Slide and fingerstyle players who work small rooms and street pitches need a guitar that is heard without an amplifier. They want a six-string resonator guitar: an acoustic guitar whose strings drive a thin metal cone instead of a wooden soundboard. It is played on the knee, with sweating hands and sometimes in drizzle. It travels in vans and gets knocked about. Owners expect to change the cone, correct a bowed neck and have the neck angle reset without the body being cut open.

The maker is a small sheet-metal and woodworking shop that builds instruments. It cannot plate or paint anything as large as a guitar body, and new tooling has to pay for itself at this volume.

Players keep their present string sets, fingering and cases, so those sizes are fixed.

| Item | Target or limit |
|---|---|
| Volume | 300 a year |
| Cost to make | 900 euros or less |
| Mass | 4.7 kg or less |
| Room in the existing case | 1,100 × 400 × 115 mm |
| Scale (open string, nominal) | 635 mm |
| Frets clear of the body | 14 |
| Strings | ball-ended sets, 0.33 to 1.42 mm; ball 4 mm across, 3 mm wide |
| Pull of the heaviest set | 850 N in all, permanently |
| Replacement cone to be accepted | 241.3 mm diameter |
| String height over fret 12, strung | 2 to 3 mm |
| Palm or knock above the bridge | 150 N, without reaching strings or cone |
| Neck bow | corrected by the player with the strings on |

# The design

**What 850 N does to a guitar with a hole in its face**

The strings pull nose and tail together with 850 N, day and night. They pass above the body, so they also try to fold it. A 241.3 mm cone needs an opening that takes two thirds of the face's width just where a guitar wants its strength. The cone itself should feel only the small downward part of the pull. So I separate the jobs: a frame carries the strings, a shell encloses the air, and the cone carries only the bridge.

**A shell that needs no finish**

Plywood would need sealing against drizzle and sweat. Steel sheet would need plating, which the shop cannot do on a body. Bare brass can be soldered and buffed, and that serves the cost limit too.

Mass sets the thickness. Top, back, side and coverplate together have about 0.37 m² of sheet. At 1.2 mm throughout they would weigh 0.37 × 1.2 × 8.5 = 3.8 kg, about 1.1 kg more than with 0.91 mm for top, side and cover and 0.76 mm for the back. That would put the guitar above 5 kg. The thin back gets a 4 mm arch.

The body is 355.6 mm across the large bout and 79.4 mm deep. Top and back have 9 mm flanges that enter the side with a 0.08 mm solder gap and lap it by 5.5 mm. The side is one strip, closed by a brazed seam under the heel.

**Sinking the cone into the body**

A cone seated on the face would need no well, but it would lift the bridge and its guard by 28 mm. The guitar would then be 130 mm deep, too much for the case. I hang a soundwell under the top instead, with its ledge 28 mm down. Its bore is 243 mm, which leaves 1.7 mm on the diameter for a standard cone. The ledge is 8.5 mm wide.

The cone is 0.3 mm aluminium 3003-H14 with 16 embossed spiral ribs. It lies loose, held only by string pressure. A maple biscuit, 60 mm across, sits on its crest, held by glue and one screw through the centre, and carries a maple saddle. The saddle is slanted 3 degrees, because the bass string needs 5 mm of extra length and the treble 2 mm.

The strings bend by about 5.8 degrees at the saddle, so they press with 850 × sin 5.8° ≈ 86 N, or about 80 N once the cone has settled. I allow 120 N for the cone.

**A stick through the body instead of a bolted heel**

A neck bolted to the end wall is simpler. But the strings pass about 51 mm above the wall's middle, so 850 × 51 puts 43 N·m into flat 0.91 mm sheet. I run a maple stick from the heel to a block at the tail. It is 20 mm wide and 21.3 mm deep under the well. Even if it carried the whole pull alone, the stress at its post hole would be about 42 MPa: 850 N × 58 mm on a section of 1,250 mm³, plus 2 MPa of direct compression. Hard maple breaks at about 109 MPa in a short bending test, but this pull is permanent; the stick's creep and the shell's share of the load have to be worked out.

The ledge rests on two shims on the stick, and two posts prop the stick on the back. Sanding the shims sets the neck angle. The posts are wedged dry and each kept by one screw, so the neck can come out.

**Anchoring the strings at the tail**

The tailpiece is 1.9 mm half-hard brass, hooked over the tail edge. If its bend touches only where the side's flat begins, the string line passes about 7.5 mm above that contact. The stress is then 850 × 7.5 / (48 × 1.9² / 6) ≈ 220 MPa, against a yield of about 360 MPa. A 1.2 mm sheet would see over 500 MPa. One long screw holds strap button, tailpiece, side, block and stick together.

**A neck that can be straightened while strung**

The neck is maple, 46.2 mm wide at the nut and 16.5 mm deep there under a rosewood fingerboard. Its weakest section lies under the string nut, where the fingerboard has ended and the adjusting groove cuts in: 850 × 14.2 × 9.1 / 10,400 ≈ 11 MPa in bending, plus 1.6 MPa direct.

Wood creeps at low stress, so a 5 mm steel rod sags through the neck and lifts its middle when tightened. Its nut could sit at the heel, but then the body would have to be opened. At the head, a 4 mm key goes in through a groove and passes between the two middle strings.

The head leans back 14 degrees with three tuners a side. Six in line at the same 33.5 mm pitch would add about 98 mm and leave less than 12 mm of the case's length for padding.

**Guarding the bridge**

The domed coverplate is pierced to let the sound out and held by nine screws. A brass hand rest, 1.52 mm thick, spans the saddle with 2.1 mm of air above the strings, and about 1.7 mm under its curled edge. Both gain 0.5 mm once the cone has settled. Taken as a flat strip on two supports, it sags about 1.3 mm under 150 N. Its four screws run into self-clinching nuts, so it comes off from outside.

**Making 300 a year**

Flat brass blanks are laser-cut, so an outline needs no blanking die. The side is then rolled round a form. The other body sheets are pressed, which asks for shallow forms and generous edge radii; their holes are pierced after forming. Well and cone are round and open one way, so they are spun over mandrels, and the cone's ribs are embossed afterwards. Most wooden parts are routed from planed boards, with inside corners no tighter than the cutter; the posts are turned. The fingerboard's fret slots are cut by a 0.6 mm saw and follow its radius. Its glue faces are masked before oiling, because the neck's stiffness relies on that joint.

Tuners (15:1), bushings, fret wire, acrylic dots, strap button, screws and strings are bought. The string nut is melamine, sawn from strip, which also helps the cost.

**Order of assembly**

Solder the well to the top, and top and back to the side. Put tail block and backing plate in through the well. Build the neck separately with rod, filler, stick, shims, fingerboard, frets, nut and tuners, then slide its stick in through the end wall. Wedge in the posts and drive the fingerboard and post screws. Lay in the cone with its bridge, then screw on the cover. Fit tailpiece, button and tail screw. String and set up, fit the hand rest, and glue the last three dots over the fingerboard screws.

**Check against the brief**

- **Volume:** not shown. The processes suit it, but shop hours have to be worked out and tooling payback is not costed.
- **Cost:** not costed. Bare brass, laser blanks, bought tuners and the melamine nut serve it.
- **Mass:** met, 4.0 to 4.2 kg of 4.7 kg.
- **Case:** met, 991 × 356 × 102 mm over strap button and hand rest, in 1,100 × 400 × 115 mm.
- **Scale and frets:** met, 635 mm with the body joint at fret 14.
- **Strings:** met. Keyholes of 5.5 mm pass the balls, and 2 mm slots hold them.
- **String pull:** the tailpiece's bend stays below yield, but the stick is open until its creep is known; permanent set over time is to be tested.
- **Replacement cone:** met, 1.7 mm clearance.
- **String height:** within 2 to 3 mm as drawn, but the bending of neck and body under the pull must still be added. It is 2.5 to 2.7 mm before the cone settles. Half of any change at the saddle reaches fret 12, so an estimated 0.5 mm of settling leaves the treble string, the lowest, at 2.47 − 0.5 / 2 ≈ 2.2 mm. That is why the saddle's crown stands 18.9 mm above the face: at 18.4 mm the settled treble string would fall to just under 2.0 mm. The shims allow correction. The settling is only estimated, so that height is to be measured on the first strung guitar.
- **Palm load:** to be tested. The hand rest's own estimated sag stays inside the gap, but only by 1.7 − 1.3 = 0.4 mm before the cone settles, and the pierced cover it stands on also gives under the load. If the two together close the gap, the hand rest must stand higher.
- **Neck bow:** access is met, from the head with the strings on; the amount of correction is to be tested.
- **Neck reset:** met. No glue ties neck to body, and posts and screws are reached through the well or from outside.
- **Sweat and drizzle:** open. Water can pass the pierced cover to the bare maple saddle, and the f-holes to the bare maple and plywood inside; all of these need a sealer specified.
- **Knocks:** not shown; the guitar needs a drop test in its case.

The cone is the part I trust least. It must be tested at 120 N, and the roots of its ribs are sharp, so they may need a restrike. Resetting the neck also means lifting three glued dots, which I accept for a clean fingerboard.

design.py (build123d, millimetres) builds the pieces and their assembly, and ends with product, the parts list, where each made piece names the folder of its shop programs. Its other words: bodies: what moves as one, the first standing still; joins: how the copies of a body hold; joints: a tree, each at 0 in the pose drawn; holds_by: the pair that keeps a setting, or hand, or load; stops: copies that meet at the end of a range; couples: gears, screws, belts and cables; cables: drawn only; order: each copy with the way it comes from, and how far; show: about six seconds of the product at work; comes_out: pulls right out; carries: the load of its use; yearly: how many are made in a year; spec: the ratings, loads, sizes and flows of such a product; turn: leaves its place by turning. Part 1 of 2:

FILE: design.py
"""Brass-bodied single-cone resonator guitar, lying on its back.

The cone's axis is the origin, the neck points to +x, the bass side is +y, and z = 0 is the face of the top.
"""
from functools import cache
from math import atan, cos, degrees, hypot, pi, radians, sin, sqrt, tan

from build123d import *


# Strings, bass first
SCALE, NUT_X = 635, 637
FRET_X = [NUT_X - SCALE * (1 - 2 ** (-n / 12)) for n in range(20)]  # 0 is the nut
COMPENSATION = (5, 2)  # how far the bass and the treble string speak beyond the scale
GAUGES = [1.42, 1.14, 0.89, 0.66, 0.43, 0.33]
SADDLE_SPAN, NUT_SPAN, BALL_D, BALL_W = 57.2, 40, 4, 3

# Screw holes
COVER_PILOT, BOARD_PILOT, BISCUIT_PILOT = 1.8, 2.1, 2
COVER_CLEAR, SMALL_CLEAR, BOARD_CLEAR, TAIL_CLEAR = 2.8, 2.4, 3.4, 4.8
TAIL_PILOT, STICK_PILOT, POST_PILOT, TUNER_PILOT, PIN_PILOT = (2.8, 32), (BOARD_PILOT, 13), (BOARD_PILOT, 20), (1.6, 10), (1, 8)  # diameter and depth

# Body
THIN, SHEET, WELL_T, STRAP, TAIL_T = 0.76, 0.91, 1.21, 1.52, 1.9  # back and shield; top, side and coverplate; soundwell; hand rest; tailpiece
DEPTH, EDGE_R, FLANGE, SOLDER_GAP = 79.4, 3.5, 9, 0.08
TAIL_X, JOINT_X, TAIL_FLAT = -181.5, FRET_X[14], 25
BOUTS = [(260, 16), (110, 69), (220, 36), (51, -48), (95, 16), (70, 72), (165, 19)]  # radius and turn, tail to neck
FLANK, LAND = 52, 1  # straights: into the waist, and between two arcs
ARCH, ARCH_FROM, ARCH_TO = 4, 8, 42  # the back's rise, and where it lies from the edge
SIDE_H = DEPTH - ARCH - 2 * EDGE_R
F_AT, F_ROLL, F_LAND = (201.5, 72), 0.8, 0.6
F_SLOT = [(-4.5, -7, 3), (-1.5, 6.3, 3), (-44, 1.8, 24), (-54.5, 16, 1.7), (-58, 13.5, 1.7), (-48, -7, 30)]
F_EYES = [(-52, 24.5, 11), (-6, -14, 4.5)]  # x, y, diameter

# Soundwell, cone and bridge
WELL_R, WELL_FLANGE_R, LEDGE_R, LEDGE_Z, WELL_BEND = 121.5, 130, 113, -28, 1.6
CONE_D, CONE_HOLE = 241.3, 3.2  # the 9.5 inch size, so that the well also takes a replacement cone
CONE_T = 0.3
CONE_CREST_R, CONE_H, CONE_SLOPE, CONE_DISH = 29, 26, 18, 2.5
CONE_RIM = [(107, 0.66), (110.5, 2), (114, 0), (118, 0), (CONE_D / 2 + 1, 2.8)]  # flexing bend, bead, seat and lip before trimming
SPIRALS, SPIRAL_R, SPIRAL_FLANK = 16, 2, 30  # embossed ribs: number, radius of the crest, slope of the flanks
SPIRAL = [(33, 0, -0.1), (70, 60, 0.7), (105, 90, -0.1)]  # radius, angle and height along a rib
BISCUIT_D, BISCUIT_H, BISCUIT_EDGE = 60, 8.5, 1
SADDLE_T, SADDLE_L, SADDLE_Z, SADDLE_BIAS = 3, 64, 18.9, 7  # its crown lies toward the bass, and sinks 0.5 with the cone when strung
SADDLE_SEAT, SADDLE_SLOT, SADDLE_FALL = 4.5, SADDLE_T + 0.05, 8  # its slot's depth and width; its slope to the tail
SADDLE_X = NUT_X - SCALE - sum(COMPENSATION) / 2  # its front face, where the strings leave it
SADDLE_SLANT = degrees(atan((COMPENSATION[0] - COMPENSATION[1]) / SADDLE_SPAN))
BISCUIT_Z = LEDGE_Z + CONE_H + CONE_T
SADDLE_FOOT = BISCUIT_Z + BISCUIT_H - SADDLE_SEAT

# Coverplate and hand rest
COVER_R, DOME_R, CROWN_R = 128, 119, 52
DOME_Z, REST_Z = 5, 23  # heights
OPENING_D, SADDLE_WAY = 64, (16, 71)
COVER_SCREWS, COVER_SCREW_R, RAYS = 9, 125, 16
DIAMONDS = [(96.5, 107.5, 115, 4.2), (65, 71, 75, 1.8)]  # radii of inner tip, shoulders and outer tip; half width
RAY_SLOT, RAY_SLOT_W = [(83.5, 5.1), (99, 10.5)], 2.6
REST_W, REST_END_W, REST_L, REST_LEAN, REST_EDGE = 37, 27.5, 74, 14, 3.2
REST_TRIM, REST_SCREW, REST_EAR_R = 1.1, (11.5, 45), 4.5
CLINCH_HOLE = 4.2  # for an M2 self-clinching nut

# Tailpiece: x from the tail; its steps and keyholes lie on arcs about the tail
TAIL_RISE, TAIL_SCREW_Z, TAIL_EYE_R = 4.1, -41, 12
TAIL_Z = -(SHEET + SOLDER_GAP + EDGE_R) * tan(radians(TAIL_RISE))  # its bend follows the body's edge, and bears on both side and top
TAIL_EDGE = [(-2, 24), (18, 18), (40.5, 13.6), (61, 18.5), (73, 25), (83.5, 31.3)]
TAIL_HEAD = [(98.5, 33), (99.5, 30.5), (113.5, 28.5)]
TAIL_RIB = [(3.5, 14.5, 8), (42, 5.5, 70), (81, 19, 9), (82, 45, 0), (120, 45, 0)]
TAIL_STEP = [(88, 40, 0), (120, 40, 0)]
RIB_H, RIB_SLOPE, RIB_ROUND, STEP_H, TERRACE_R, STEP_R, LIP_R = 2.5, 32, 4, 1.2, 106, 111, 117
KEYHOLE_R, KEYHOLE_PITCH, KEYHOLE_D, KEYHOLE_SLOT, KEYHOLE_L = 93, 6.4, 5.5, 2, 5
PAD, PAD_X = (5, 20, 4), -67.5  # squeezed to 3 on the coverplate
BUTTON_H = 9

# Frame inside the body
STICK_W, STICK_BOTTOM, STICK_RAMP, TENON_L, GLUE = 20, -52, (130, 160), 24, 0.1
BLOCK, BLOCK_WALL, GROOVE_W = (16, 44, SIDE_H), 10, STICK_W + 1
BLOCK_REBATE, BLOCK_HOLE = (FLANGE - EDGE_R + 0.5, SHEET + SOLDER_GAP), -EDGE_R - SIDE_H / 2 - TAIL_SCREW_Z
BACKING, BACKING_EDGE = (75, 64, 12), 2.5
BACKING_X = JOINT_X - 2 * SHEET - SOLDER_GAP - BACKING[0] / 2
POST_X, POST_D, POST_FOOT_D, POST_FOOT_H = 105, 14, 34, 4
POST_LEAD, POST_TIGHT = (2, 0.8), 0.08  # the bevel that leads it under the stick; its length over the gap
SHIM, SHIM_X = (7, STICK_W, 1.5), 116.5  # shims are sanded to set the neck's angle, and posts trimmed to suit
STICK_TOP, STICK_NECK_TOP = LEDGE_Z - WELL_T - SHIM[2], -SHEET - BACKING[2]
STICK_END = TAIL_X + SHEET + BLOCK_WALL
POST_H = DEPTH - THIN + STICK_BOTTOM + POST_TIGHT
WINDOW = (STICK_W + 2, -FLANGE, STICK_BOTTOM - 1)  # width, top and bottom of the stick's way through the side

# Fingerboard, frets and nut
NUT_W, NUT_T, BOARD_END_X, BOARD_END_W = 46.2, 5.5, 203.5, 61
BOARD_T, BOARD_RISE, BOARD_R = 5.5, 0.6, 406  # it thickens toward the body, which gives the neck angle
FRET_W, FRET_H, TANG_H = 2.3, 1.1, 1.4  # medium fret wire
SLOT_W, SLOT_H = 0.6, TANG_H + 0.3  # the standard sawn fret slot
TANG_W = SLOT_W + 0.06  # drawn smooth: its barbs stand 0.95 across and bite into the slot's walls
DOT_D, DOT_H, DOT_HOLE = 6.35, 1.5, 6.4
DOTS = [(5, 0), (7, 0), (9, 0), (12, 0), (15, 21), (15, -21), (17, 0), (19, 22), (19, -22)]  # fret, y
SCREWED_DOTS, SINK_D = DOTS[-3:], 6.2
NUT_Z, NUT_CLEAR, NUT_FALL = 7.5, 0.1, 12  # its crown; the strings above the frets; its slope to the head

# Neck and head
NECK_DEPTH, NECK_DEPTH_HEEL, HEEL_L, HEEL_SWELL, HEEL_Z = 16.5, 18, 72, 68, -70
THROAT_L, THROAT_EASE, THROAT_FLARE, THROAT_DIVE = 55, 8, 0.5, 1.2
HEAD_X, HEAD_ANGLE, HEAD_T, VOLUTE_Z = NUT_X + NUT_T, 14, 15, -17
HEAD_CORNER, HEAD_TAPER = (788, 38.6), 3.75
HEAD_CREST = [(791.5, 19.5), (795.5, 9.5), (798.5, 0)]
MORTISE_L, MORTISE_R = 31, 6.5
SHIELD_AT, SHIELD_PINS = 137.5, (-9, 10)
SHIELD = [(-14.5, 0, 0.6), (-11, 3.5, 2), (-7.5, 12.3, 9), (4, 12.3, 6), (7.5, 11, 0.6), (10.5, 13, 0.8), (13.5, 8.5, 1), (12.5, 4.5, 3), (13.5, 0, 3)]

# Truss rod
ROD_D, ROD_X, ROD_Z, ROD_DIP, ROD_R, ROD_THREADS = 5, 628, -4.7, 3.5, 2000, (20, 10)
ROD_LEAD, ROD_TAIL, CHANNEL_W = 30, 19, 5.2
ANCHOR_D, ANCHOR_HOLE, ANCHOR_Z, ANCHOR_GRIP = 9.525, 9.7, (-9, 5), 4  # its ends from the rod; the rod's tip past its axis
PLATE, PLATE_HOLE, ROD_SEAT = (9.525, 12.7, 3), 5.3, -11
ROD_NUT_D, ROD_NUT_L, ROD_KEY, KEY_DEPTH, ROD_PITCH = 7, 22, 4, 6, 0.8
ROD_BORE = ROD_NUT_L - KEY_DEPTH - 1.5 * ROD_PITCH  # tapped to 1.5 pitches short of the socket: over 4 mm of full thread lie free beyond the rod's tip
POCKET_L, POCKET_W, POCKET_Z, POCKET_R = 6, 18.5, -10.5, 2.5
ACCESS_D, ACCESS_L = 7.94, 55  # the groove in line with the rod: the key goes straight in, and the nut screws right out

# Tuners: 6 mm posts in bushings for 8.7 mm holes
TUNER_FIRST, TUNER_PITCH, TUNER_Y, TUNER_HOLE = 50.5, 33.5, 21, 8.7
PEG_D, PEG_H, WIND_H, KNOB, KNOB_Y = 6, 10, 6, (16, 12, 7), 21.5
TEETH, MODULE, WORM_X, WORM_Z, TUNER_PLATE_T, TUNER_SCREWS = 15, 0.6, 7.5, -5.4, 1.2, (-10, 15)

STANDING = (Align.CENTER, Align.CENTER, Align.MIN)
FACE = Pos(0, 0, DEPTH)
CROWN = Pos(NUT_X, 0, BOARD_T) * Rot(0, BOARD_RISE, 0)
HEAD = Pos(HEAD_X, 0, 0) * Rot(0, HEAD_ANGLE, 0)
ROD = Pos(ROD_X, 0, ROD_Z) * Rot(0, 90 - ROD_DIP, 0)  # z runs out of the rod's adjusting end
BRIDGE = Rot(0, 0, SADDLE_SLANT)
SADDLE = BRIDGE * Pos(SADDLE_X, 0, 0)
TAILPIECE = Pos(TAIL_X, 0, TAIL_Z) * Rot(0, -TAIL_RISE, 0)
TAIL_SCREW = Pos(TAIL_X - TAIL_T, 0, TAIL_SCREW_Z) * Rot(0, -90, 0)
SIDES = [1, 1, 1, -1, -1, -1]
TUNERS = [HEAD * Pos(TUNER_FIRST, side * TUNER_Y, -HEAD_T) * Rot(0, 0, side * HEAD_TAPER) * Pos(row * TUNER_PITCH, 0, 0)
          for side, row in zip(SIDES, (0, 1, 2, 2, 1, 0))]
KEYS = [tuner * Pos(WORM_X, 0, WORM_Z) * Rot(-90 * side, 0, 0) for tuner, side in zip(TUNERS, SIDES)]
KEYHOLES = [Rot(0, 0, (2.5 - n) * KEYHOLE_PITCH) * Pos(KEYHOLE_R, 0, 0) for n in range(6)]
BALLS = [TAILPIECE * hole * Pos(KEYHOLE_L, 0, RIB_H) for hole in KEYHOLES]
COVER_HOLES = [Rot(0, 0, n * 360 / COVER_SCREWS) * Pos(COVER_SCREW_R, 0, 0) for n in range(COVER_SCREWS)]
REST_HOLES = [(sx * REST_SCREW[0], sy * REST_SCREW[1]) for sx in (1, -1) for sy in (1, -1)]


def rounded(corners):
    """A face from its corners (x, y, radius)."""
    with BuildSketch() as face:
        with BuildLine():
            FilletPolyline(*[corner[:2] for corner in corners], radius=[corner[2] for corner in corners], close=True)
        make_face()
    return face.sketch


def both_sides(half):
    return half + [(x, -y, radius) for x, y, radius in reversed(half) if y]


def sag(y):
    """How far the fingerboard's radius falls away at y."""
    return BOARD_R - sqrt(BOARD_R**2 - y**2)


def board_half(x):
    return (NUT_W + (BOARD_END_W - NUT_W) * (NUT_X - x) / (NUT_X - BOARD_END_X)) / 2


def board_z(x, y=0):
    return BOARD_T + (NUT_X - x) * tan(radians(BOARD_RISE)) - sag(y)


def dot_at(fret, y):
    """The floor of a dot's recess."""
    x = (FRET_X[fret - 1] + FRET_X[fret]) / 2
    return x, y, board_z(x, y) - DOT_H


def bout_straights():
    """The straight after each arc of the outline; the one out of the waist brings the side to fret 14."""
    straights, x, turned = [LAND, LAND, FLANK, 0, LAND, LAND, 0], TAIL_X, 0
    for (radius, turn), straight in zip(BOUTS, straights):
        x += radius * abs(cos(radians(turned)) - cos(radians(turned + turn)))
        turned += turn
        x += straight * sin(radians(turned))
    straights[3] = (JOINT_X - x) / sin(radians(sum(turn for _, turn in BOUTS[:4])))
    return straights


@cache
def body_outline(inset=0):
    with BuildSketch() as outline:
        with BuildLine():
            edge = Line((TAIL_X + inset, 0), (TAIL_X + inset, TAIL_FLAT))
            for (radius, turn), straight in zip(BOUTS, bout_straights()):
                arc = JernArc(edge @ 1, edge % 1, radius - inset if turn > 0 else radius + inset, -turn)
                edge = Line(arc @ 1, arc @ 1 + (arc % 1) * (straight or (arc @ 1).Y))
            mirror(about=Plane.XZ)
        make_face()
    return outline.sketch


def pan(under):
    """The flanged shape of top and back, so far under the sheet's outer face."""
    with BuildPart() as form:
        with BuildSketch(Plane.XY.offset(-under)):
            add(body_outline(SHEET + SOLDER_GAP + under))
        extrude(amount=under - FLANGE)
        fillet(form.edges().group_by(Axis.Z)[-1], EDGE_R - under)
    return form.part


def f_holes():
    """The slots (as corners) and the round holes (x, y, diameter) of both f-holes."""
    halves = [(turn, side) for side in (1, -1) for turn in (1, -1)]
    return [[[(F_AT[0] + turn * x, side * (F_AT[1] + turn * y), size) for x, y, size in shape] for turn, side in halves]
            for shape in (F_SLOT, F_EYES)]


def f_sketch(grown=0):
    slots, eyes = f_holes()
    with BuildSketch() as holes:
        add([rounded(slot) for slot in slots])
        if grown:
            offset(amount=grown)
        for x, y, d in sum(eyes, []):
            with Locations((x, y)):
                Circle(d / 2 + grown)
    return holes.sketch


def top_form(under):
    with BuildPart() as form:
        add(pan(under))
        with BuildSketch(Plane.XY.offset(-under - F_ROLL)):  # rolled edges of the f-holes
            add(f_sketch(F_LAND + under * tan(pi / 8)))
        extrude(amount=F_ROLL, taper=-45, mode=Mode.SUBTRACT)
    return form.part


def make_top():
    with BuildPart() as top:
        add(top_form(0))
        add(top_form(SHEET), mode=Mode.SUBTRACT)
        with BuildSketch():
            add(f_sketch())
            Circle(WELL_R)
            with Locations(COVER_HOLES):
                Circle(COVER_PILOT / 2)
            with Locations([dot_at(*dot)[:2] for dot in SCREWED_DOTS]):
                Circle(BOARD_CLEAR / 2)
        extrude(amount=-FLANGE, mode=Mode.SUBTRACT)
    return top.part


def back_form(under):
    with BuildPart() as form:
        add(pan(under))
        with BuildSketch(Plane.XY.offset(-under)):
            add(body_outline(ARCH_FROM))
        with BuildSketch(Plane.XY.offset(ARCH - under)):
            add(body_outline(ARCH_TO))
        loft(ruled=True)
    return form.part


def make_back():
    with BuildPart() as back:
        add(back_form(0))
        add(back_form(THIN), mode=Mode.SUBTRACT)
    return back.part


def make_side():
    """One strip, trimmed to close on the flanges of top and back, with its brazed seam under the heel."""
    width, top, bottom = WINDOW
    with BuildPart() as side:
        with BuildSketch(Plane.XY.offset(-EDGE_R)):
            add(body_outline())
            add(body_outline(SHEET), mode=Mode.SUBTRACT)
        extrude(amount=-SIDE_H)
        with Locations((JOINT_X, 0, (top + bottom) / 2)):
            Box(4 * SHEET, width, top - bottom, mode=Mode.SUBTRACT)
        with Locations(TAIL_SCREW):
            Hole(TAIL_CLEAR / 2, BLOCK_WALL)
    return side.part


def spun(line, thickness):
    """A shell round z whose wall lies on one side of a line in (r, z)."""
    with BuildPart() as shell:
        with BuildSketch(Plane.XZ):
            with BuildLine():
                offset(line, amount=thickness, side=Side.LEFT)
            make_face()
        revolve(axis=Axis.Z)
    return shell.part


def well_line():
    """The soundwell's upper face: flange, wall and ledge."""
    with BuildLine() as line:
        FilletPolyline((WELL_FLANGE_R, -SHEET), (WELL_R, -SHEET), (WELL_R, LEDGE_Z), (LEDGE_R, LEDGE_Z), radius=[WELL_BEND + WELL_T, WELL_BEND])
    return line.wire()


def make_soundwell():
    with BuildPart() as well:
        add(spun(well_line(), WELL_T))
        with Locations(COVER_HOLES):
            Hole(COVER_PILOT / 2, 4)
    return well.part


def cone_line(start=0):
    """The cone's underside as spun: screw seat, dish, crest, slope and rim."""
    crest = [(start, CONE_H), (5, CONE_H), (11, CONE_H - CONE_DISH), (CONE_CREST_R - 4, CONE_H), (CONE_CREST_R, CONE_H)]
    with BuildLine() as line:
        FilletPolyline(*crest, *CONE_RIM, radius=1.5)
    return line.wire()


def spiral_rib():
    """A bead that winds down the cone's slope and runs out into it at both ends."""
    slope, flank = radians(CONE_SLOPE), radians(SPIRAL_FLANK)
    with BuildPart() as rib:
        with BuildLine():
            path = ThreePointArc(*[Vector(r, 0, CONE_H - (r - CONE_CREST_R) * tan(slope) + (high - SPIRAL_R) / cos(slope)).rotate(Axis.Z, angle)
                                   for r, angle, high in SPIRAL])
        with BuildSketch(Plane(path @ 0, x_dir=path.normal(), z_dir=path % 0)):
            add(rounded(both_sides([(SPIRAL_R / cos(flank), 0, SPIRAL_R), (0, SPIRAL_R / sin(flank), 0)])))
        sweep()
    return rib.part


@cache
def cone_underside():
    """The room under the cone once its ribs are embossed."""
    with BuildPart() as form:
        with BuildSketch(Plane.XZ):
            with BuildLine():
                add(cone_line())
                Polyline(CONE_RIM[-1], (CONE_RIM[-1][0], -10), (0, -10), (0, CONE_H))
            make_face()
        revolve(axis=Axis.Z)
        with PolarLocations(0, SPIRALS):
            add(spiral_rib())
    return form.part


def cone_form(under):
    """Spinning keeps the blank's thickness along the axis, so the wall thins with its slope."""
    return Pos(0, 0, CONE_T - under) * cone_underside()


def make_cone():
    with BuildPart() as cone:
        with BuildSketch(Plane.XY.offset(-1)):
            Circle(CONE_D / 2)
            Circle(CONE_HOLE / 2, mode=Mode.SUBTRACT)
        extrude(amount=CONE_H + 2)
        add(cone_form(0), mode=Mode.INTERSECT)
        add(cone_form(CONE_T), mode=Mode.SUBTRACT)
    return cone.part


def make_biscuit():
    with BuildPart() as biscuit:
        Cylinder(BISCUIT_D / 2, BISCUIT_H, align=STANDING)
        chamfer(biscuit.edges().sort_by(Axis.Z)[-1], BISCUIT_EDGE)
        with Locations((SADDLE_X - SADDLE_T / 2, 0, BISCUIT_H)):
            Box(SADDLE_SLOT, BISCUIT_D, 2 * SADDLE_SEAT, mode=Mode.SUBTRACT)
        Hole(BISCUIT_PILOT / 2)
    return biscuit.part


def saddle_strings():
    """Each string's middle (y, z) where it leaves the saddle: it lies half deep in its notch."""
    return [(y, SADDLE_Z - sag(y - SADDLE_BIAS)) for y in (SADDLE_SPAN * (0.5 - n / 5) for n in range(6))]


def nut_strings():
    """Each string's middle (y, z) where it leaves the nut."""
    return [(y := NUT_SPAN * (0.5 - n / 5), BOARD_T + FRET_H + NUT_CLEAR + d / 2 - sag(y)) for n, d in enumerate(GAUGES)]


def notched_crown(width, foot, crown, bias, strings):
    """The face of nut or saddle, with a 60 degree notch that centres each string."""
    with BuildSketch() as face:
        with Locations((bias, crown - BOARD_R)):
            Circle(BOARD_R)
        with Locations((0, foot)):
            Rectangle(width, 2 * (crown - foot), align=(Align.CENTER, Align.MIN), mode=Mode.INTERSECT)
        for (y, z), d in zip(strings, GAUGES):
            Polygon((y, z - d), (y + 3 * tan(pi / 6), z - d + 3), (y - 3 * tan(pi / 6), z - d + 3), align=None, mode=Mode.SUBTRACT)
    return face.sketch


def make_saddle():
    """Crown and notches fall toward the tail more steeply than the strings, which so bear at the front face."""
    with BuildPart() as saddle:
        with BuildSketch(Plane.YZ):
            add(notched_crown(SADDLE_L, SADDLE_FOOT, SADDLE_Z, SADDLE_BIAS, saddle_strings()))
        extrude(amount=SADDLE_T / cos(radians(SADDLE_FALL)), dir=(-1, 0, -tan(radians(SADDLE_FALL))))
        split(bisect_by=Plane.XY.offset(SADDLE_FOOT))
    return saddle.part


def make_nut():
    with BuildPart() as nut:
        with BuildSketch(Plane.YZ):
            add(notched_crown(NUT_W, 0, NUT_Z, 0, nut_strings()))
        extrude(amount=NUT_T / cos(radians(NUT_FALL)), dir=(1, 0, -tan(radians(NUT_FALL))))
        split(bisect_by=Plane.XY)
    return nut.part


def cover_form(under):
    with BuildPart() as form:
        with BuildSketch(Plane.XZ):
            with BuildLine():
                crown = Polyline((0, -SHEET), (0, DOME_Z - under), (CROWN_R, DOME_Z - under))
                dome = TangentArc(crown @ 1, (DOME_R, SHEET - under), tangent=(1, 0))
                Polyline(dome @ 1, (COVER_R + 5, SHEET - under), (COVER_R + 5, -SHEET), (0, -SHEET))
            make_face()
        revolve(axis=Axis.Z)
    return form.part


def ray_holes():
    """The corners of one ray's two diamonds and two slots."""
    (x0, y0), (x1, y1) = RAY_SLOT
    w = RAY_SLOT_W / 2
    diamonds = [[(inner, 0, 0.5), (wide, -half, 0.5), (outer, 0, 0.5), (wide, half, 0.5)] for inner, wide, outer, half in DIAMONDS]
    return diamonds + [[(x0 - w, s * (y0 - 1.3 * w), 0.5), (x1 + w, s * (y1 - 0.7 * w), 0.5), (x1 + w, s * (y1 + 1.3 * w), 0.5), (x0 - w, s * (y0 + 0.7 * w), 0.5)] for s in (1, -1)]

def make_coverplate():
    with BuildPart() as cover:
        add(cover_form(0))
        add(cover_form(SHEET), mode=Mode.SUBTRACT)
        with BuildSketch():
            Circle(COVER_R)
            Circle(OPENING_D / 2, mode=Mode.SUBTRACT)
            RectangleRounded(*SADDLE_WAY, 2, mode=Mode.SUBTRACT)  # under the hand rest
            with PolarLocations(0, RAYS):
                add([rounded(hole) for hole in ray_holes()], mode=Mode.SUBTRACT)
            with Locations(COVER_HOLES):
                Circle(COVER_CLEAR / 2, mode=Mode.SUBTRACT)
            with Locations(REST_HOLES):
                Circle(CLINCH_HOLE / 2, mode=Mode.SUBTRACT)
        extrude(amount=DOME_Z + 1, both=True, mode=Mode.INTERSECT)
    return cover.part


def barrel(grown):
    """The plan of the hand rest's top."""
    with BuildSketch() as plan:
        with BuildLine():
            x, y = REST_END_W / 2, REST_L / 2
            ThreePointArc((x, -y), (REST_W / 2, 0), (x, y))
            ThreePointArc((-x, -y), (-REST_W / 2, 0), (-x, y))
            Line((x, y), (-x, y))
            Line((x, -y), (-x, -y))
        make_face()
        fillet(plan.vertices(), REST_EDGE + 1)
        if grown:
            offset(amount=grown)
    return plan.sketch


def rest_form(under):
    foot, rise = DOME_Z + STRAP - under, REST_Z - DOME_Z - STRAP
    with BuildPart() as form:
        with BuildSketch(Plane.XY.offset(foot)):
            add(barrel(rise * tan(radians(REST_LEAN)) - under * tan(radians(45 - REST_LEAN / 2))))
        extrude(amount=rise, taper=REST_LEAN)
        fillet(form.edges().group_by(Axis.Z)[-1], REST_EDGE - under)
        with BuildSketch(Plane.XY.offset(foot)):
            Rectangle(2 * REST_W, 1.6 * REST_L)
        extrude(amount=under - 2 * STRAP)
        fillet(form.faces().filter_by(Plane.XY).sort_by(Axis.Z)[1].inner_wires()[0].edges(), STRAP + under)
    return form.part


def make_hand_rest():
    with BuildPart() as rest:
        add(rest_form(0))
        add(rest_form(STRAP), mode=Mode.SUBTRACT)
        with BuildSketch():
            add(barrel(-REST_TRIM))
            Rectangle(REST_END_W - 2 * REST_TRIM, 2 * (REST_SCREW[1] + REST_EAR_R))
            with Locations(REST_HOLES):
                Circle(REST_EAR_R)
                Circle(SMALL_CLEAR / 2, mode=Mode.SUBTRACT)
        extrude(amount=REST_Z + 1, mode=Mode.INTERSECT)
    return rest.part


def tail_form(under):
    out, inset = TAIL_T - under, under * tan(radians(RIB_SLOPE / 2))
    with BuildPart() as form:
        for high, plan, front in ((RIB_H, TAIL_RIB, TERRACE_R), (STEP_H, TAIL_STEP, STEP_R)):
            with BuildPart():
                for z in (-0.5, high):
                    with BuildSketch(Plane(TAILPIECE).offset(out + z)):
                        add(rounded(both_sides(plan)))
                        Circle(front, mode=Mode.INTERSECT)
                        offset(amount=-inset - z / tan(radians(RIB_SLOPE)), kind=Kind.INTERSECTION)
                crest = loft(ruled=True).faces().sort_by(TAILPIECE.z_axis)[-1]
                fillet(crest.edges(), RIB_ROUND - under)
        with BuildSketch(Plane.XZ):
            x, far, low = TAIL_X - out, TAIL_X + LIP_R + 8, TAIL_SCREW_Z - TAIL_EYE_R - 5
            z = [TAIL_Z + (at - TAIL_X) * tan(radians(TAIL_RISE)) + out / cos(radians(TAIL_RISE)) for at in (x, far)]
            add(rounded([(x, low, 0), (far, low, 0), (far, z[1], 0), (x, z[0], EDGE_R + out)]))
        extrude(amount=48, both=True)
    return form.part


def tail_plan():
    with BuildSketch() as plan:
        with BuildLine():
            edge = Spline(*TAIL_EDGE)
            head = Polyline(edge @ 1, *TAIL_HEAD)
            RadiusArc(head @ 1, (LIP_R, 0), LIP_R)
            Line(edge @ 0, (TAIL_EDGE[0][0], 0))
            mirror(about=Plane.XZ)
        make_face()
    return plan.sketch


def make_tailpiece():
    """Half-hard brass, stress-relieved after pressing: its bend carries the strings' 850 N."""
    with BuildPart() as tailpiece:
        add(tail_form(0))
        add(tail_form(TAIL_T), mode=Mode.SUBTRACT)
        with BuildSketch(Plane.XY.shift_origin((TAIL_X, 0, 0))):
            add(tail_plan())
            with Locations(KEYHOLES):
                Circle(KEYHOLE_D / 2, mode=Mode.SUBTRACT)
                SlotCenterPoint((KEYHOLE_L / 2, 0), (KEYHOLE_L, 0), KEYHOLE_SLOT, mode=Mode.SUBTRACT)
        extrude(amount=DEPTH, both=True, mode=Mode.INTERSECT)
        with BuildSketch(Plane.YZ.offset(TAIL_X)):  # the leg down the tail
            y, low = TAIL_EDGE[0][1] + 0.5, TAIL_SCREW_Z - TAIL_EYE_R
            with Locations((0, -6)):
                Rectangle(4 * y, DEPTH, align=(Align.CENTER, Align.MAX))
            add(rounded([(y, -6, 0), (-y, -6, 0), (-TAIL_EYE_R, low, 10), (TAIL_EYE_R, low, 10)]), mode=Mode.SUBTRACT)
        extrude(amount=2 * TAIL_T, both=True, mode=Mode.SUBTRACT)
        with Locations(TAIL_SCREW):
            Hole(TAIL_CLEAR / 2, 2 * TAIL_T)
    return tailpiece.part


def make_felt_pad():
    with BuildPart() as pad:
        with BuildSketch():
            RectangleRounded(*PAD[:2], 1)
        extrude(amount=-PAD[2])
    return pad.part


STICK_HOLES = [Pos(STICK_END, 0, TAIL_SCREW_Z) * Rot(0, -90, 0), Pos(dot_at(*SCREWED_DOTS[0])[0], 0, STICK_NECK_TOP)]
POST_HOLES = [Pos(x, 0, STICK_TOP) for x in (POST_X, -POST_X)]


def stick_outline():
    ramp, end = STICK_RAMP, JOINT_X + TENON_L
    return rounded([(STICK_END, STICK_BOTTOM, 0), (end, STICK_BOTTOM, 0), (end, -GLUE, 0), (JOINT_X + 3.5, -GLUE, 0),
                    (JOINT_X + 3.5, STICK_NECK_TOP, 5), (ramp[1], STICK_NECK_TOP, 10), (ramp[0], STICK_TOP, 10), (STICK_END, STICK_TOP, 0)])


def make_neck_stick():
    with BuildPart() as stick:
        with BuildSketch(Plane.XZ):
            add(stick_outline())
        extrude(amount=STICK_W / 2, both=True)
        with Locations(STICK_HOLES[0]):
            Hole(TAIL_PILOT[0] / 2, TAIL_PILOT[1])
        with Locations(STICK_HOLES[1]):
            Hole(STICK_PILOT[0] / 2, STICK_PILOT[1])
        with Locations(POST_HOLES):
            CounterSinkHole(BOARD_CLEAR / 2, SINK_D / 2, counter_sink_angle=90)
    return stick.part


def make_tail_block():
    """Lies on its gluing face, with a groove for the stick's end; its rebates bear on the flanges of top and back."""
    thick, wide, high = BLOCK
    with BuildPart() as block:
        Box(high, wide, thick, align=STANDING)
        with GridLocations(high, 0, 2, 1):
            Box(2 * BLOCK_REBATE[0], wide, 2 * BLOCK_REBATE[1], mode=Mode.SUBTRACT)
        with Locations((BLOCK_HOLE, 0, thick)):
            Box(2 * high, GROOVE_W, 2 * (thick - BLOCK_WALL), mode=Mode.SUBTRACT)
            Hole(TAIL_CLEAR / 2)
    return block.part


def make_shim():
    with BuildPart() as shim:
        Box(*SHIM, align=STANDING)
    return shim.part


def backing_holes():
    return [(dot_at(fret, y)[0] - BACKING_X, y, BOARD_PILOT if y else BOARD_CLEAR) for fret, y in SCREWED_DOTS]


def make_backing_plate():
    """Takes the fingerboard's screws, and butts against the top's flange where the heel presses."""
    with BuildPart() as plate:
        with BuildSketch():
            RectangleRounded(*BACKING[:2], 5)
        extrude(amount=-BACKING[2])
        chamfer(plate.edges().group_by(Axis.Z)[-1], BACKING_EDGE)
        for x, y, d in backing_holes():
            with Locations((x, y)):
                Hole(d / 2)
    return plate.part


POST_LINE = [(POST_FOOT_D / 2, 0), (POST_FOOT_D / 2, POST_FOOT_H), (POST_D / 2, 3 * POST_FOOT_H),
             (POST_D / 2, POST_H - POST_LEAD[1]), (POST_D / 2 - POST_LEAD[0], POST_H)]


def make_sound_post():
    """Wedged dry between back and stick, and kept in place by one screw, so that the neck comes out again."""
    with BuildPart() as post:
        with BuildSketch(Plane.XZ):
            Polygon((0, 0), *POST_LINE, (0, POST_H), align=None)
        revolve(axis=Axis.Z)
        with Locations((0, 0, POST_H)):
            Hole(POST_PILOT[0] / 2, POST_PILOT[1])
    return post.part


def board_plan():
    return rounded(both_sides([(BOARD_END_X, BOARD_END_W / 2, 0), (NUT_X, NUT_W / 2, 0)]))


def make_fingerboard():
    with BuildPart() as board:
        with BuildSketch():
            add(board_plan())
        extrude(amount=2 * BOARD_T)
        with Locations(CROWN * Pos(0, 0, -BOARD_R)):
            Cylinder(BOARD_R, 2 * SCALE, rotation=(0, 90, 0), mode=Mode.INTERSECT)
        for x in FRET_X[1:]:  # the slots' floors follow the radius
            with BuildSketch(Plane.YZ.offset(x)):
                Rectangle(2 * BOARD_END_W, 2 * BOARD_T, align=(Align.CENTER, Align.MIN))
                with Locations((0, board_z(x) - BOARD_R)):
                    Circle(BOARD_R - SLOT_H, mode=Mode.SUBTRACT)
        extrude(amount=SLOT_W / 2, both=True, mode=Mode.SUBTRACT)
        with Locations([dot_at(*dot) for dot in DOTS]):
            Cylinder(DOT_HOLE / 2, 2 * DOT_H, align=STANDING, mode=Mode.SUBTRACT)
        with Locations([dot_at(*dot) for dot in SCREWED_DOTS]):
            CounterSinkHole(BOARD_CLEAR / 2, SINK_D / 2, counter_sink_angle=90)
    return board.part


def make_fret(n):
    """Fret wire, radiused, with bevelled ends; the origin lies on the fingerboard's crown."""
    half = board_half(FRET_X[n]) - 0.1
    with BuildPart() as fret:
        with BuildSketch(Plane.XZ):
            Ellipse(FRET_W / 2, FRET_H)
            split(bisect_by=Plane.XZ, keep=Keep.BOTTOM)
            Rectangle(TANG_W, TANG_H, align=(Align.CENTER, Align.MAX))
        revolve(axis=Axis((0, 0, -BOARD_R), (1, 0, 0)), revolution_arc=5)
        mirror(about=Plane.XZ)
        with BuildSketch(Plane.YZ):
            add(rounded([(half, -4, 0), (half, -sag(half), 0), (half - 2, 3, 0), (2 - half, 3, 0), (-half, -sag(half), 0), (-half, -4, 0)]))
        extrude(amount=FRET_W, both=True, mode=Mode.INTERSECT)
    return fret.part


def set_fret(n):
    return FACE * Pos(FRET_X[n], 0, board_z(FRET_X[n])) * Rot(0, BOARD_RISE, 0) * make_fret(n)


def make_dot():
    with BuildPart() as dot:
        Cylinder(DOT_D / 2, DOT_H, align=STANDING)
    return dot.part


def rod_line(lift=0):
    """The truss rod's centre line in (x, z), or the line so far above it, from the adjusting end to the anchored one."""
    way = Vector(-cos(radians(ROD_DIP)), -sin(radians(ROD_DIP)))
    start = Vector(ROD_X, ROD_Z) + Vector(way.Y, -way.X) * lift
    with BuildLine() as line:
        lead = Line(start, start + way * ROD_LEAD)
        bow = JernArc(lead @ 1, way, ROD_R - lift, -2 * ROD_DIP)
        tail = Line(bow @ 1, bow @ 1 + (bow % 1) * ROD_TAIL)
    return [lead, bow, tail]


ANCHOR = Pos(Plane.XZ.from_local_coords(rod_line()[-1] @ (1 - ANCHOR_GRIP / ROD_TAIL)))
ANCHOR_THREAD = Rot(0, 90 + ROD_DIP, 0) * Pos(0, 0, ANCHOR_D / 2)


def make_truss_rod():
    with BuildPart() as rod:
        with BuildSketch(Plane(ROD)):
            Circle(ROD_D / 2)
        sweep(path=Plane.XZ * Wire([edge.edge() for edge in rod_line()]))
    return rod.part


def make_truss_anchor():
    """A cross dowel, tapped M5, that stands in the heel."""
    with BuildPart() as anchor:
        with BuildSketch(Plane.XY.offset(ANCHOR_Z[0])):
            Circle(ANCHOR_D / 2)
        extrude(amount=ANCHOR_Z[1] - ANCHOR_Z[0])
        with Locations(ANCHOR_THREAD):
            Hole(ROD_D / 2)
    return anchor.part


def make_truss_plate():
    """Spreads the nut's 2100 N, which pull the strung neck straight, on the end grain."""
    with BuildPart() as plate:
        Box(*PLATE, align=STANDING)
        Hole(PLATE_HOLE / 2)
    return plate.part


def make_truss_nut():
    with BuildPart() as nut:
        Cylinder(ROD_NUT_D / 2, ROD_NUT_L, align=STANDING)
        Cylinder(ROD_D / 2, ROD_BORE, align=STANDING, mode=Mode.SUBTRACT)
        Cylinder((ROD_D - ROD_PITCH) / 2, ROD_NUT_L - KEY_DEPTH, align=STANDING, mode=Mode.SUBTRACT)
        with BuildSketch(Plane.XY.offset(ROD_NUT_L)):  # socket for a 4 mm hexagon key
            RegularPolygon(ROD_KEY / 2, 6, major_radius=False)
        extrude(amount=-KEY_DEPTH, mode=Mode.SUBTRACT)
    return nut.part


def above(edges):
    """The face between a line of the rod and the neck's face."""
    start, end = edges[0] @ 0, edges[-1] @ 1
    with BuildSketch() as face:
        with BuildLine():
            add(edges)
            Polyline(end, (end.X, 0), (start.X, 0), start)
        make_face()
    return face.sketch


def filler_outline():
    with BuildSketch() as outline:
        add(above(rod_line(ROD_D / 2)))
        split(bisect_by=Plane.YZ.offset(ANCHOR.position.X + ANCHOR_HOLE / 2), keep=Keep.TOP)
        split(bisect_by=Plane.YZ.offset(ROD_X + ROD_SEAT - 2), keep=Keep.BOTTOM)
    return outline.sketch


def make_filler_strip():
    with BuildPart() as strip:
        with BuildSketch(Plane.XZ):
            add(filler_outline())
        extrude(amount=ROD_D / 2, both=True)
    return strip.part


def pocket_ends(z):
    """The plate's pocket at height z: its seat, square to the rod, and its far wall."""
    seat = (ROD * Pos(0, 0, ROD_SEAT)).position
    return seat.X - (z - seat.Z) * tan(radians(ROD_DIP)), seat.X + POCKET_L


ACCESS = ROD * Pos(0, 0, ROD_SEAT + PLATE[2] + 1.5)


def neck_section(x):
    """Half width and depth of the neck's elliptic back: it swells into the heel and flares into the head."""
    flare = THROAT_FLARE * (hypot(max(x - NUT_X, 0), THROAT_EASE) - THROAT_EASE)
    heel = HEEL_SWELL * cos(pi / 2 * min((x - JOINT_X) / HEEL_L, 1)) ** 2
    depth = NECK_DEPTH + (NECK_DEPTH_HEEL - NECK_DEPTH) * (NUT_X - x) / (NUT_X - JOINT_X)
    return board_half(x) + flare, depth + heel + THROAT_DIVE * flare


NECK_SPANS = [(JOINT_X, JOINT_X + HEEL_L, 12), (JOINT_X + HEEL_L, NUT_X, 1), (NUT_X, NUT_X + THROAT_L, 14)]  # heel, shaft, throat


def head_plan():
    x, y = HEAD_CORNER
    with BuildSketch() as plan:
        with BuildLine():
            waist = (NUT_X - 20, y - (x - NUT_X + 20) * tan(radians(HEAD_TAPER)))
            edge = Polyline((JOINT_X - 1, 0), (JOINT_X - 1, y), waist, HEAD_CORNER)
            Spline(edge @ 1, *HEAD_CREST, tangents=((0.05, -1), (0, -1)))
            mirror(about=Plane.XZ)
        make_face()
    return plan.sketch


def head_z(x, under=0):
    """The head's face at x, or the plane so far under it."""
    return -(x - HEAD_X) * tan(radians(HEAD_ANGLE)) - under / cos(radians(HEAD_ANGLE))


VOLUTE_X = HEAD_X + (head_z(HEAD_X, HEAD_T) - VOLUTE_Z) / tan(radians(HEAD_ANGLE))


def tuner_pilots():
    return [tuner * Pos(x, 0, 0) * Rot(180, 0, 0) for tuner in TUNERS for x in TUNER_SCREWS]


def shield_pins():
    return [HEAD * Pos(SHIELD_AT + x, 0, 0) for x in SHIELD_PINS]


@cache
def neck_blank():
    """The carved neck before its channels and holes."""
    tip = HEAD_CREST[-1][0] + 1
    with BuildPart() as neck:
        for start, end, steps in NECK_SPANS:
            for x in (start + (end - start) * n / steps for n in range(steps + 1)):
                with BuildSketch(Plane.YZ.offset(x)):
                    Circle(1)
                    split(bisect_by=Plane.XZ)
                    scale(by=(*neck_section(x), 1), about=(0, 0, 0))
            loft()
        with Locations((NUT_X + THROAT_L, 0, 0)):
            Box(tip, 1.5 * DEPTH, DEPTH, align=(Align.MIN, Align.CENTER, Align.MAX))
        with BuildSketch(Plane.XZ):
            Polygon((JOINT_X - 1, 1), (JOINT_X - 1, HEEL_Z), (NUT_X - 5, HEEL_Z), (NUT_X - 5, VOLUTE_Z), (VOLUTE_X, VOLUTE_Z),
                    (tip, head_z(tip, HEAD_T)), (tip, head_z(tip)), (HEAD_X - 4, head_z(HEAD_X - 4)), align=None)
        extrude(amount=DEPTH, both=True, mode=Mode.INTERSECT)
        with BuildSketch():
            add(head_plan())
        extrude(amount=DEPTH, both=True, mode=Mode.INTERSECT)
    return neck.part


def make_neck():
    with BuildPart() as neck:
        add(neck_blank())
        with BuildSketch():  # mortise for the stick
            with Locations((JOINT_X, 0)):
                RectangleRounded(2 * MORTISE_L, STICK_W + 2 * GLUE, MORTISE_R)
        extrude(amount=STICK_BOTTOM, mode=Mode.SUBTRACT)
        add(make_truss_rod(), mode=Mode.SUBTRACT)  # round-bottomed channel for the rod
        with BuildSketch(Plane.XZ):
            add(above(rod_line()))
        extrude(amount=CHANNEL_W / 2, both=True, mode=Mode.SUBTRACT)
        with Locations((ANCHOR.position.X, 0, 0)):  # hole for its anchor
            Hole(ANCHOR_HOLE / 2, -ANCHOR.position.Z - ANCHOR_Z[0])
        for z in (POCKET_Z, 1):  # pocket for its plate
            seat, stop = pocket_ends(z)
            with BuildSketch(Plane.XY.offset(z)):
                with Locations(((seat + stop) / 2, 0)):
                    RectangleRounded(stop - seat, POCKET_W, POCKET_R)
        loft(mode=Mode.SUBTRACT)
        with BuildSketch(Plane(ACCESS)):  # groove for its nut and the key
            with Locations((-ACCESS_D / 2, 0)):
                SlotCenterToCenter(ACCESS_D, ACCESS_D)
        extrude(amount=ACCESS_L, mode=Mode.SUBTRACT)
        with Locations(TUNERS):
            Hole(TUNER_HOLE / 2, HEAD_T + 1)
        with Locations(tuner_pilots()):
            Hole(TUNER_PILOT[0] / 2, TUNER_PILOT[1])
        with Locations(shield_pins()):
            Hole(PIN_PILOT[0] / 2, PIN_PILOT[1])
    return neck.part


def make_shield():
    with BuildPart() as shield:
        with BuildSketch():
            add(rounded(both_sides(SHIELD)))
            with Locations([(x, 0) for x in SHIELD_PINS]):
                Circle(1.3 / 2, mode=Mode.SUBTRACT)
        extrude(amount=THIN)
    return shield.part


def turned(*profile):
    """A bought part, round about z, from its (r, z) corners."""
    with BuildPart() as part:
        with BuildSketch(Plane.XZ):
            Polygon(*profile, align=None)
        revolve(axis=Axis.Z)
    return part.part


def make_tuner_base():
    with BuildPart() as base:
        with BuildSketch():
            with Locations((sum(TUNER_SCREWS) / 2, 0)):
                RectangleRounded(TUNER_PITCH - 2, 15, 5)
            Circle(PEG_D / 2 + 0.05, mode=Mode.SUBTRACT)
            with Locations([(x, 0) for x in TUNER_SCREWS]):
                Circle(SMALL_CLEAR / 2, mode=Mode.SUBTRACT)
        extrude(amount=-TUNER_PLATE_T)
        for y in (-6.5, 5):  # lugs
            with BuildSketch(Plane.XZ.offset(y)):
                add(rounded([(WORM_X - 3.2, -1, 0), (WORM_X - 3.2, WORM_Z - 3.2, 3), (WORM_X + 3.2, WORM_Z - 3.2, 3), (WORM_X + 3.2, -1, 0)]))
                with Locations((WORM_X, WORM_Z)):
                    Circle(2.05, mode=Mode.SUBTRACT)
            extrude(amount=1.5)
    return base.part

def make_tuner_post():
    """String post with its worm wheel."""
    r, top, pitch_r = PEG_D / 2, HEAD_T + PEG_H, TEETH * MODULE / 2
    with BuildPart() as post:
        add(turned((0, -8.6), (2, -8.6), (3, -7), (3.7, -7), (3.7, -TUNER_PLATE_T - 0.05), (r, -TUNER_PLATE_T - 0.05), (r, top - 7),
                   (r - 0.4, top - 5), (r, top - 2), (r, top - 0.6), (r - 0.8, top), (0, top)))
        with BuildSketch(Plane.XY.offset(WORM_Z)):
            with PolarLocations(pitch_r, TEETH, start_angle=180):
                Polygon((-1, -0.5), (0, -0.33), (MODULE, -0.1), (MODULE, 0.1), (0, 0.33), (-1, 0.5), align=None)
        extrude(amount=1.3, both=True)
        with Locations((0, 0, HEAD_T + WIND_H)):
            Cylinder(0.9, 2 * PEG_D, rotation=(90, 0, 0), mode=Mode.SUBTRACT)
    return post.part


def make_tuner_worm():
    lead, pitch_r = pi * MODULE, WORM_X - TEETH * MODULE / 2
    root, tip = pitch_r - 1.3 * MODULE, pitch_r + MODULE
    with BuildPart() as worm:
        with BuildLine():
            Helix(lead, 4 * lead, pitch_r, center=(0, 0, -2 * lead))
        with BuildSketch(Plane.XZ):
            with Locations((0, -2 * lead)):
                Polygon((root - 0.1, -0.7), (tip, -0.15), (tip, 0.15), (root - 0.1, 0.7), align=None)
        sweep(is_frenet=True)
        add(turned((0, -7.5), (2, -7.5), (2, -4.95), (root, -4.95), (root, 4.95), (2, 4.95), (2, 7.5), (1.6, 8.5),
                   (1.6, KNOB_Y), (0, KNOB_Y)), rotation=(0, 0, 90))
    return worm.part.rotate(Axis.Z, 180)


def make_tuner_knob():
    wide, long, thick = KNOB
    with BuildPart() as knob:
        with BuildSketch(Plane.XZ):
            with Locations((0, KNOB_Y)):
                Ellipse(wide / 2, long / 2)
        extrude(amount=thick / 2, both=True)
        fillet(knob.edges().filter_by(GeomType.ELLIPSE), 3)
        Cylinder(1.6, 2 * KNOB_Y, mode=Mode.SUBTRACT)
    return knob.part


def make_bushing():
    # drawn smooth: its knurl stands 0.2 over the hole
    bore, seat = PEG_D / 2 + 0.05, TUNER_HOLE / 2 + 0.05
    return turned((bore, -7), (seat, -7), (seat, 0), (6, 0), (6, 0.6), (4.6, 1.6), (bore, 1.6))


def make_strap_button():
    return turned((2.2, 0), (5.5, 0), (5.5, 1.5), (3.7, 3), (3.7, 5), (6, 7), (6, 8.2), (5.2, BUTTON_H), (4, BUTTON_H), (2.2, BUTTON_H - 1.8))


def make_wood_screw(d, length):
    return turned((0, 0), (d, 0), (d / 2, -d / 2), (d / 2, 1.2 * d - length), (0.1, -length), (0, -length))


def make_pan_screw(d, length, head_d, head_h, point):
    with BuildPart() as screw:
        add(turned((0, head_h), (head_d / 3, head_h), (head_d / 2, head_h / 2), (head_d / 2, 0), (d / 2, 0), (d / 2, point - length),
                   (max(d - point, 0.4) / 2, -length), (0, -length)))
        with BuildSketch(Plane.XY.offset(head_h)):  # cross recess
            with PolarLocations(0, 2, angular_range=180):
                Rectangle(head_d / 2, head_d / 8)
        extrude(amount=-head_h / 2, mode=Mode.SUBTRACT)
    return screw.part


def make_washer(bore, outside, thick):
    return turned((bore / 2, 0), (outside / 2, 0), (outside / 2, thick), (bore / 2, thick))


def make_clinch_nut():
    return turned((1, -0.76), (CLINCH_HOLE / 2, -0.76), (CLINCH_HOLE / 2, 0), (3.15, 0), (3.15, 1.5), (1, 1.5))


def make_pin():
    return turned((0, 0.7), (0.7, 0.55), (1.2, 0), (0.6, 0), (0.6, -6), (0, -8))


def string_run(n):
    """A string from its ball, through the keyhole, over saddle and nut, round its post and into the post's hole."""
    d, side, slot = GAUGES[n], SIDES[n], BALLS[n]
    (saddle_y, saddle_z), (nut_y, nut_z) = saddle_strings()[n], nut_strings()[n]
    corners = [(slot * Pos(0, 0, -BALL_D / 2)).position, (slot * Pos(0.5, 0, TAIL_T + d / 2)).position, (SADDLE * Pos(0, saddle_y, saddle_z)).position,
               Vector(NUT_X, nut_y, nut_z), Vector(HEAD_X, nut_y, nut_z - NUT_T * tan(radians(NUT_FALL)))]
    coil = [TUNERS[n] * Pos(0, 0, HEAD_T + WIND_H + (k - 4) / 2) * Rot(0, 0, 90 * side * (k - 1)) * Pos(PEG_D / 2 + d / 2 - 0.2, 0, 0) for k in range(5)]
    corners.append(coil[0].position)
    points = [(a + (b - a).normalized() * step, b - a) for a, b in zip(corners, corners[1:]) for step in (0.4, (b - a).length - 0.4)]
    points += [(at.position, at.y_axis.direction * side) for at in coil[1:]]
    hole = FACE * TUNERS[n] * Pos(0, 0, HEAD_T + WIND_H)
    return [*[["frame", list(at + FACE.position), list(way.normalized())] for at, way in points],
            [f"post {n + 1}", list(hole.position), list(hole.y_axis.direction * side)]]


if __name__ == "__main__":
    dot, post, bushing, pin, clinch_nut = make_dot(), make_sound_post(), make_bushing(), make_pin(), make_clinch_nut()
    base, peg, worm, knob = make_tuner_base(), make_tuner_post(), make_tuner_worm(), make_tuner_knob()
    cover_screw, tuner_screw = make_pan_screw(2.2, 6.5, 4.2, 1.8, 1.8), make_pan_screw(2.2, 9.5, 4.2, 1.8, 1.8)
    rest_screw, board_screw, post_screw = make_pan_screw(2, 5, 4, 1.6, 0.3), make_wood_screw(3, 16), make_wood_screw(3, 40)
    assembly = Compound(children=[
        FACE * make_top(),  # Top-1
        Pos(0, 0, ARCH) * Rot(180, 0, 0) * make_back(),  # Back-1
        FACE * make_side(),  # Side-1
        FACE * make_soundwell(),  # Soundwell-1
        FACE * Pos(0, 0, LEDGE_Z) * make_cone(),  # Cone-1
        FACE * BRIDGE * Pos(0, 0, BISCUIT_Z) * make_biscuit(),  # Biscuit-1
        FACE * SADDLE * make_saddle(),  # Saddle-1
        FACE * Pos(0, 0, BISCUIT_Z - CONE_T - 0.5) * make_washer(3.2, 7, 0.5),  # Biscuit washer-1
        FACE * Pos(0, 0, BISCUIT_Z - CONE_T - 0.5) * Rot(180, 0, 0) * make_pan_screw(2.9, 6.5, 5.5, 2.4, 2.3),  # Biscuit screw-1
        FACE * make_coverplate(),  # Coverplate-1
        *[FACE * hole * Pos(0, 0, SHEET) * cover_screw for hole in COVER_HOLES],  # Cover screw
        FACE * make_hand_rest(),  # Hand rest-1
        *[FACE * Pos(x, y, DOME_Z + STRAP) * rest_screw for x, y in REST_HOLES],  # Rest screw
        *[FACE * Pos(x, y, DOME_Z - SHEET) * Rot(180, 0, 0) * clinch_nut for x, y in REST_HOLES],  # Rest nut
        FACE * make_tailpiece(),  # Tailpiece-1
        FACE * TAILPIECE * Pos(PAD_X - TAIL_X, 0, 0) * make_felt_pad(),  # Felt pad-1
        *[FACE * ball * Pos(0, BALL_W / 2, -BALL_D / 2) * Rot(90, 0, 0) * make_washer(2, BALL_D, BALL_W) for ball in BALLS],  # Ball end
        FACE * TAIL_SCREW * make_strap_button(),  # Strap button-1
        FACE * TAIL_SCREW * Pos(0, 0, BUTTON_H) * make_wood_screw(4, 50),  # Tail screw-1
        FACE * Pos(TAIL_X + SHEET, 0, TAIL_SCREW_Z + BLOCK_HOLE) * Rot(0, 90, 0) * make_tail_block(),  # Tail block-1
        FACE * Pos(BACKING_X, 0, -SHEET) * make_backing_plate(),  # Backing plate-1
        FACE * make_neck_stick(),  # Neck stick-1
        *[FACE * Pos(x, 0, STICK_TOP) * make_shim() for x in (SHIM_X, -SHIM_X)],  # Shim
        *[Pos(x, 0, THIN - POST_TIGHT / 2) * post for x in (POST_X, -POST_X)],  # Sound post
        *[FACE * hole * Pos(0, 0, -0.1) * post_screw for hole in POST_HOLES],  # Post screw
        FACE * make_neck(),  # Neck-1
        FACE * make_truss_rod(),  # Truss rod-1
        FACE * ANCHOR * make_truss_anchor(),  # Truss anchor-1
        FACE * ROD * Pos(0, 0, ROD_SEAT) * make_truss_plate(),  # Truss plate-1
        FACE * ROD * Pos(0, 0, ROD_SEAT + PLATE[2]) * make_truss_nut(),  # Truss nut-1
        FACE * make_filler_strip(),  # Filler strip-1
        FACE * make_fingerboard(),  # Fingerboard-1
        FACE * Pos(dot_at(*SCREWED_DOTS[0])) * Pos(0, 0, -0.1) * make_wood_screw(3, 30),  # Stick screw-1
        *[FACE * Pos(dot_at(*place)) * Pos(0, 0, -0.1) * board_screw for place in SCREWED_DOTS[1:]],  # Board screw
        *[FACE * Pos(dot_at(*place)) * dot for place in DOTS],  # Dot
        set_fret(1),  # Fret 1-1
        set_fret(2),  # Fret 2-1
        set_fret(3),  # Fret 3-1
        set_fret(4),  # Fret 4-1
        set_fret(5),  # Fret 5-1
        set_fret(6),  # Fret 6-1
        set_fret(7),  # Fret 7-1
        set_fret(8),  # Fret 8-1
        set_fret(9),  # Fret 9-1
        set_fret(10),  # Fret 10-1
        set_fret(11),  # Fret 11-1
        set_fret(12),  # Fret 12-1
        set_fret(13),  # Fret 13-1
        set_fret(14),  # Fret 14-1
        set_fret(15),  # Fret 15-1
        set_fret(16),  # Fret 16-1
        set_fret(17),  # Fret 17-1
        set_fret(18),  # Fret 18-1
        set_fret(19),  # Fret 19-1
        FACE * Pos(NUT_X, 0, 0) * make_nut(),  # Nut-1
        FACE * HEAD * Pos(SHIELD_AT, 0, 0) * make_shield(),  # Shield-1
        *[FACE * place * Pos(0, 0, THIN) * pin for place in shield_pins()],  # Shield pin
        *[FACE * tuner * Pos(0, 0, HEAD_T) * bushing for tuner in TUNERS],  # Bushing
        *[FACE * tuner * base for tuner in TUNERS],  # Tuner base
        *[FACE * tuner * peg for tuner in TUNERS],  # Tuner post
        *[FACE * key * worm for key in KEYS],  # Tuner worm
        *[FACE * key * knob for key in KEYS],  # Tuner knob
        *[FACE * pilot * Pos(0, 0, TUNER_PLATE_T) * tuner_screw for pilot in tuner_pilots()],  # Tuner screw
    ])


def copies(name, count):
    return [f"{name}-{n + 1}" for n in range(count)]


def made(name, material, finish, **words):
    return {name: {"folder": name.lower().replace(" ", "_"), "material": material, "finish": finish, **words}}


def rod_thread(male, start, end):
    return [{"male": male, "d": ROD_D, "pitch": ROD_PITCH, "from": list(start.position), "to": list(end.position)}]


def pivot(place):
    return {"at": list((FACE * place).position), "axis": list(place.z_axis.direction)}


SIX, FRETS = range(1, 7), [f"Fret {n}-1" for n in range(1, 20)]
PLAIN_DOTS, SCREW_DOTS = copies("Dot", 9)[:-len(SCREWED_DOTS)], copies("Dot", 9)[-len(SCREWED_DOTS):]
TUNER = "open-gear guitar tuner 15:1, 6 mm post"
UP, DOWN = [0, 0, 1], [0, 0, -1]
HEAD_UP = HEAD.z_axis.direction
product = {
    "name": "Brass resonator guitar",
    "yearly": 300,
    "pieces": {
        **made("Top", "brass C260", "brass"), **made("Back", "brass C260", "brass"), **made("Side", "brass C260", "brass"),
        **made("Soundwell", "brass C260", "brass"), **made("Coverplate", "brass C260", "brass"),
        **made("Hand rest", "brass C260", "brass"), **made("Tailpiece", "brass C260", "brass"),
        **made("Cone", "aluminium 3003-H14", "aluminium"), **made("Biscuit", "maple", "black paint"), **made("Saddle", "maple", "maple"),
        **made("Felt pad", "felt", "black felt"), **made("Tail block", "maple", "maple"), **made("Backing plate", "plywood", "plywood"),
        **made("Neck stick", "maple", "maple"), **made("Shim", "maple", "maple"), **made("Sound post", "maple", "maple"),
        **made("Neck", "maple", "#74443a paint"),
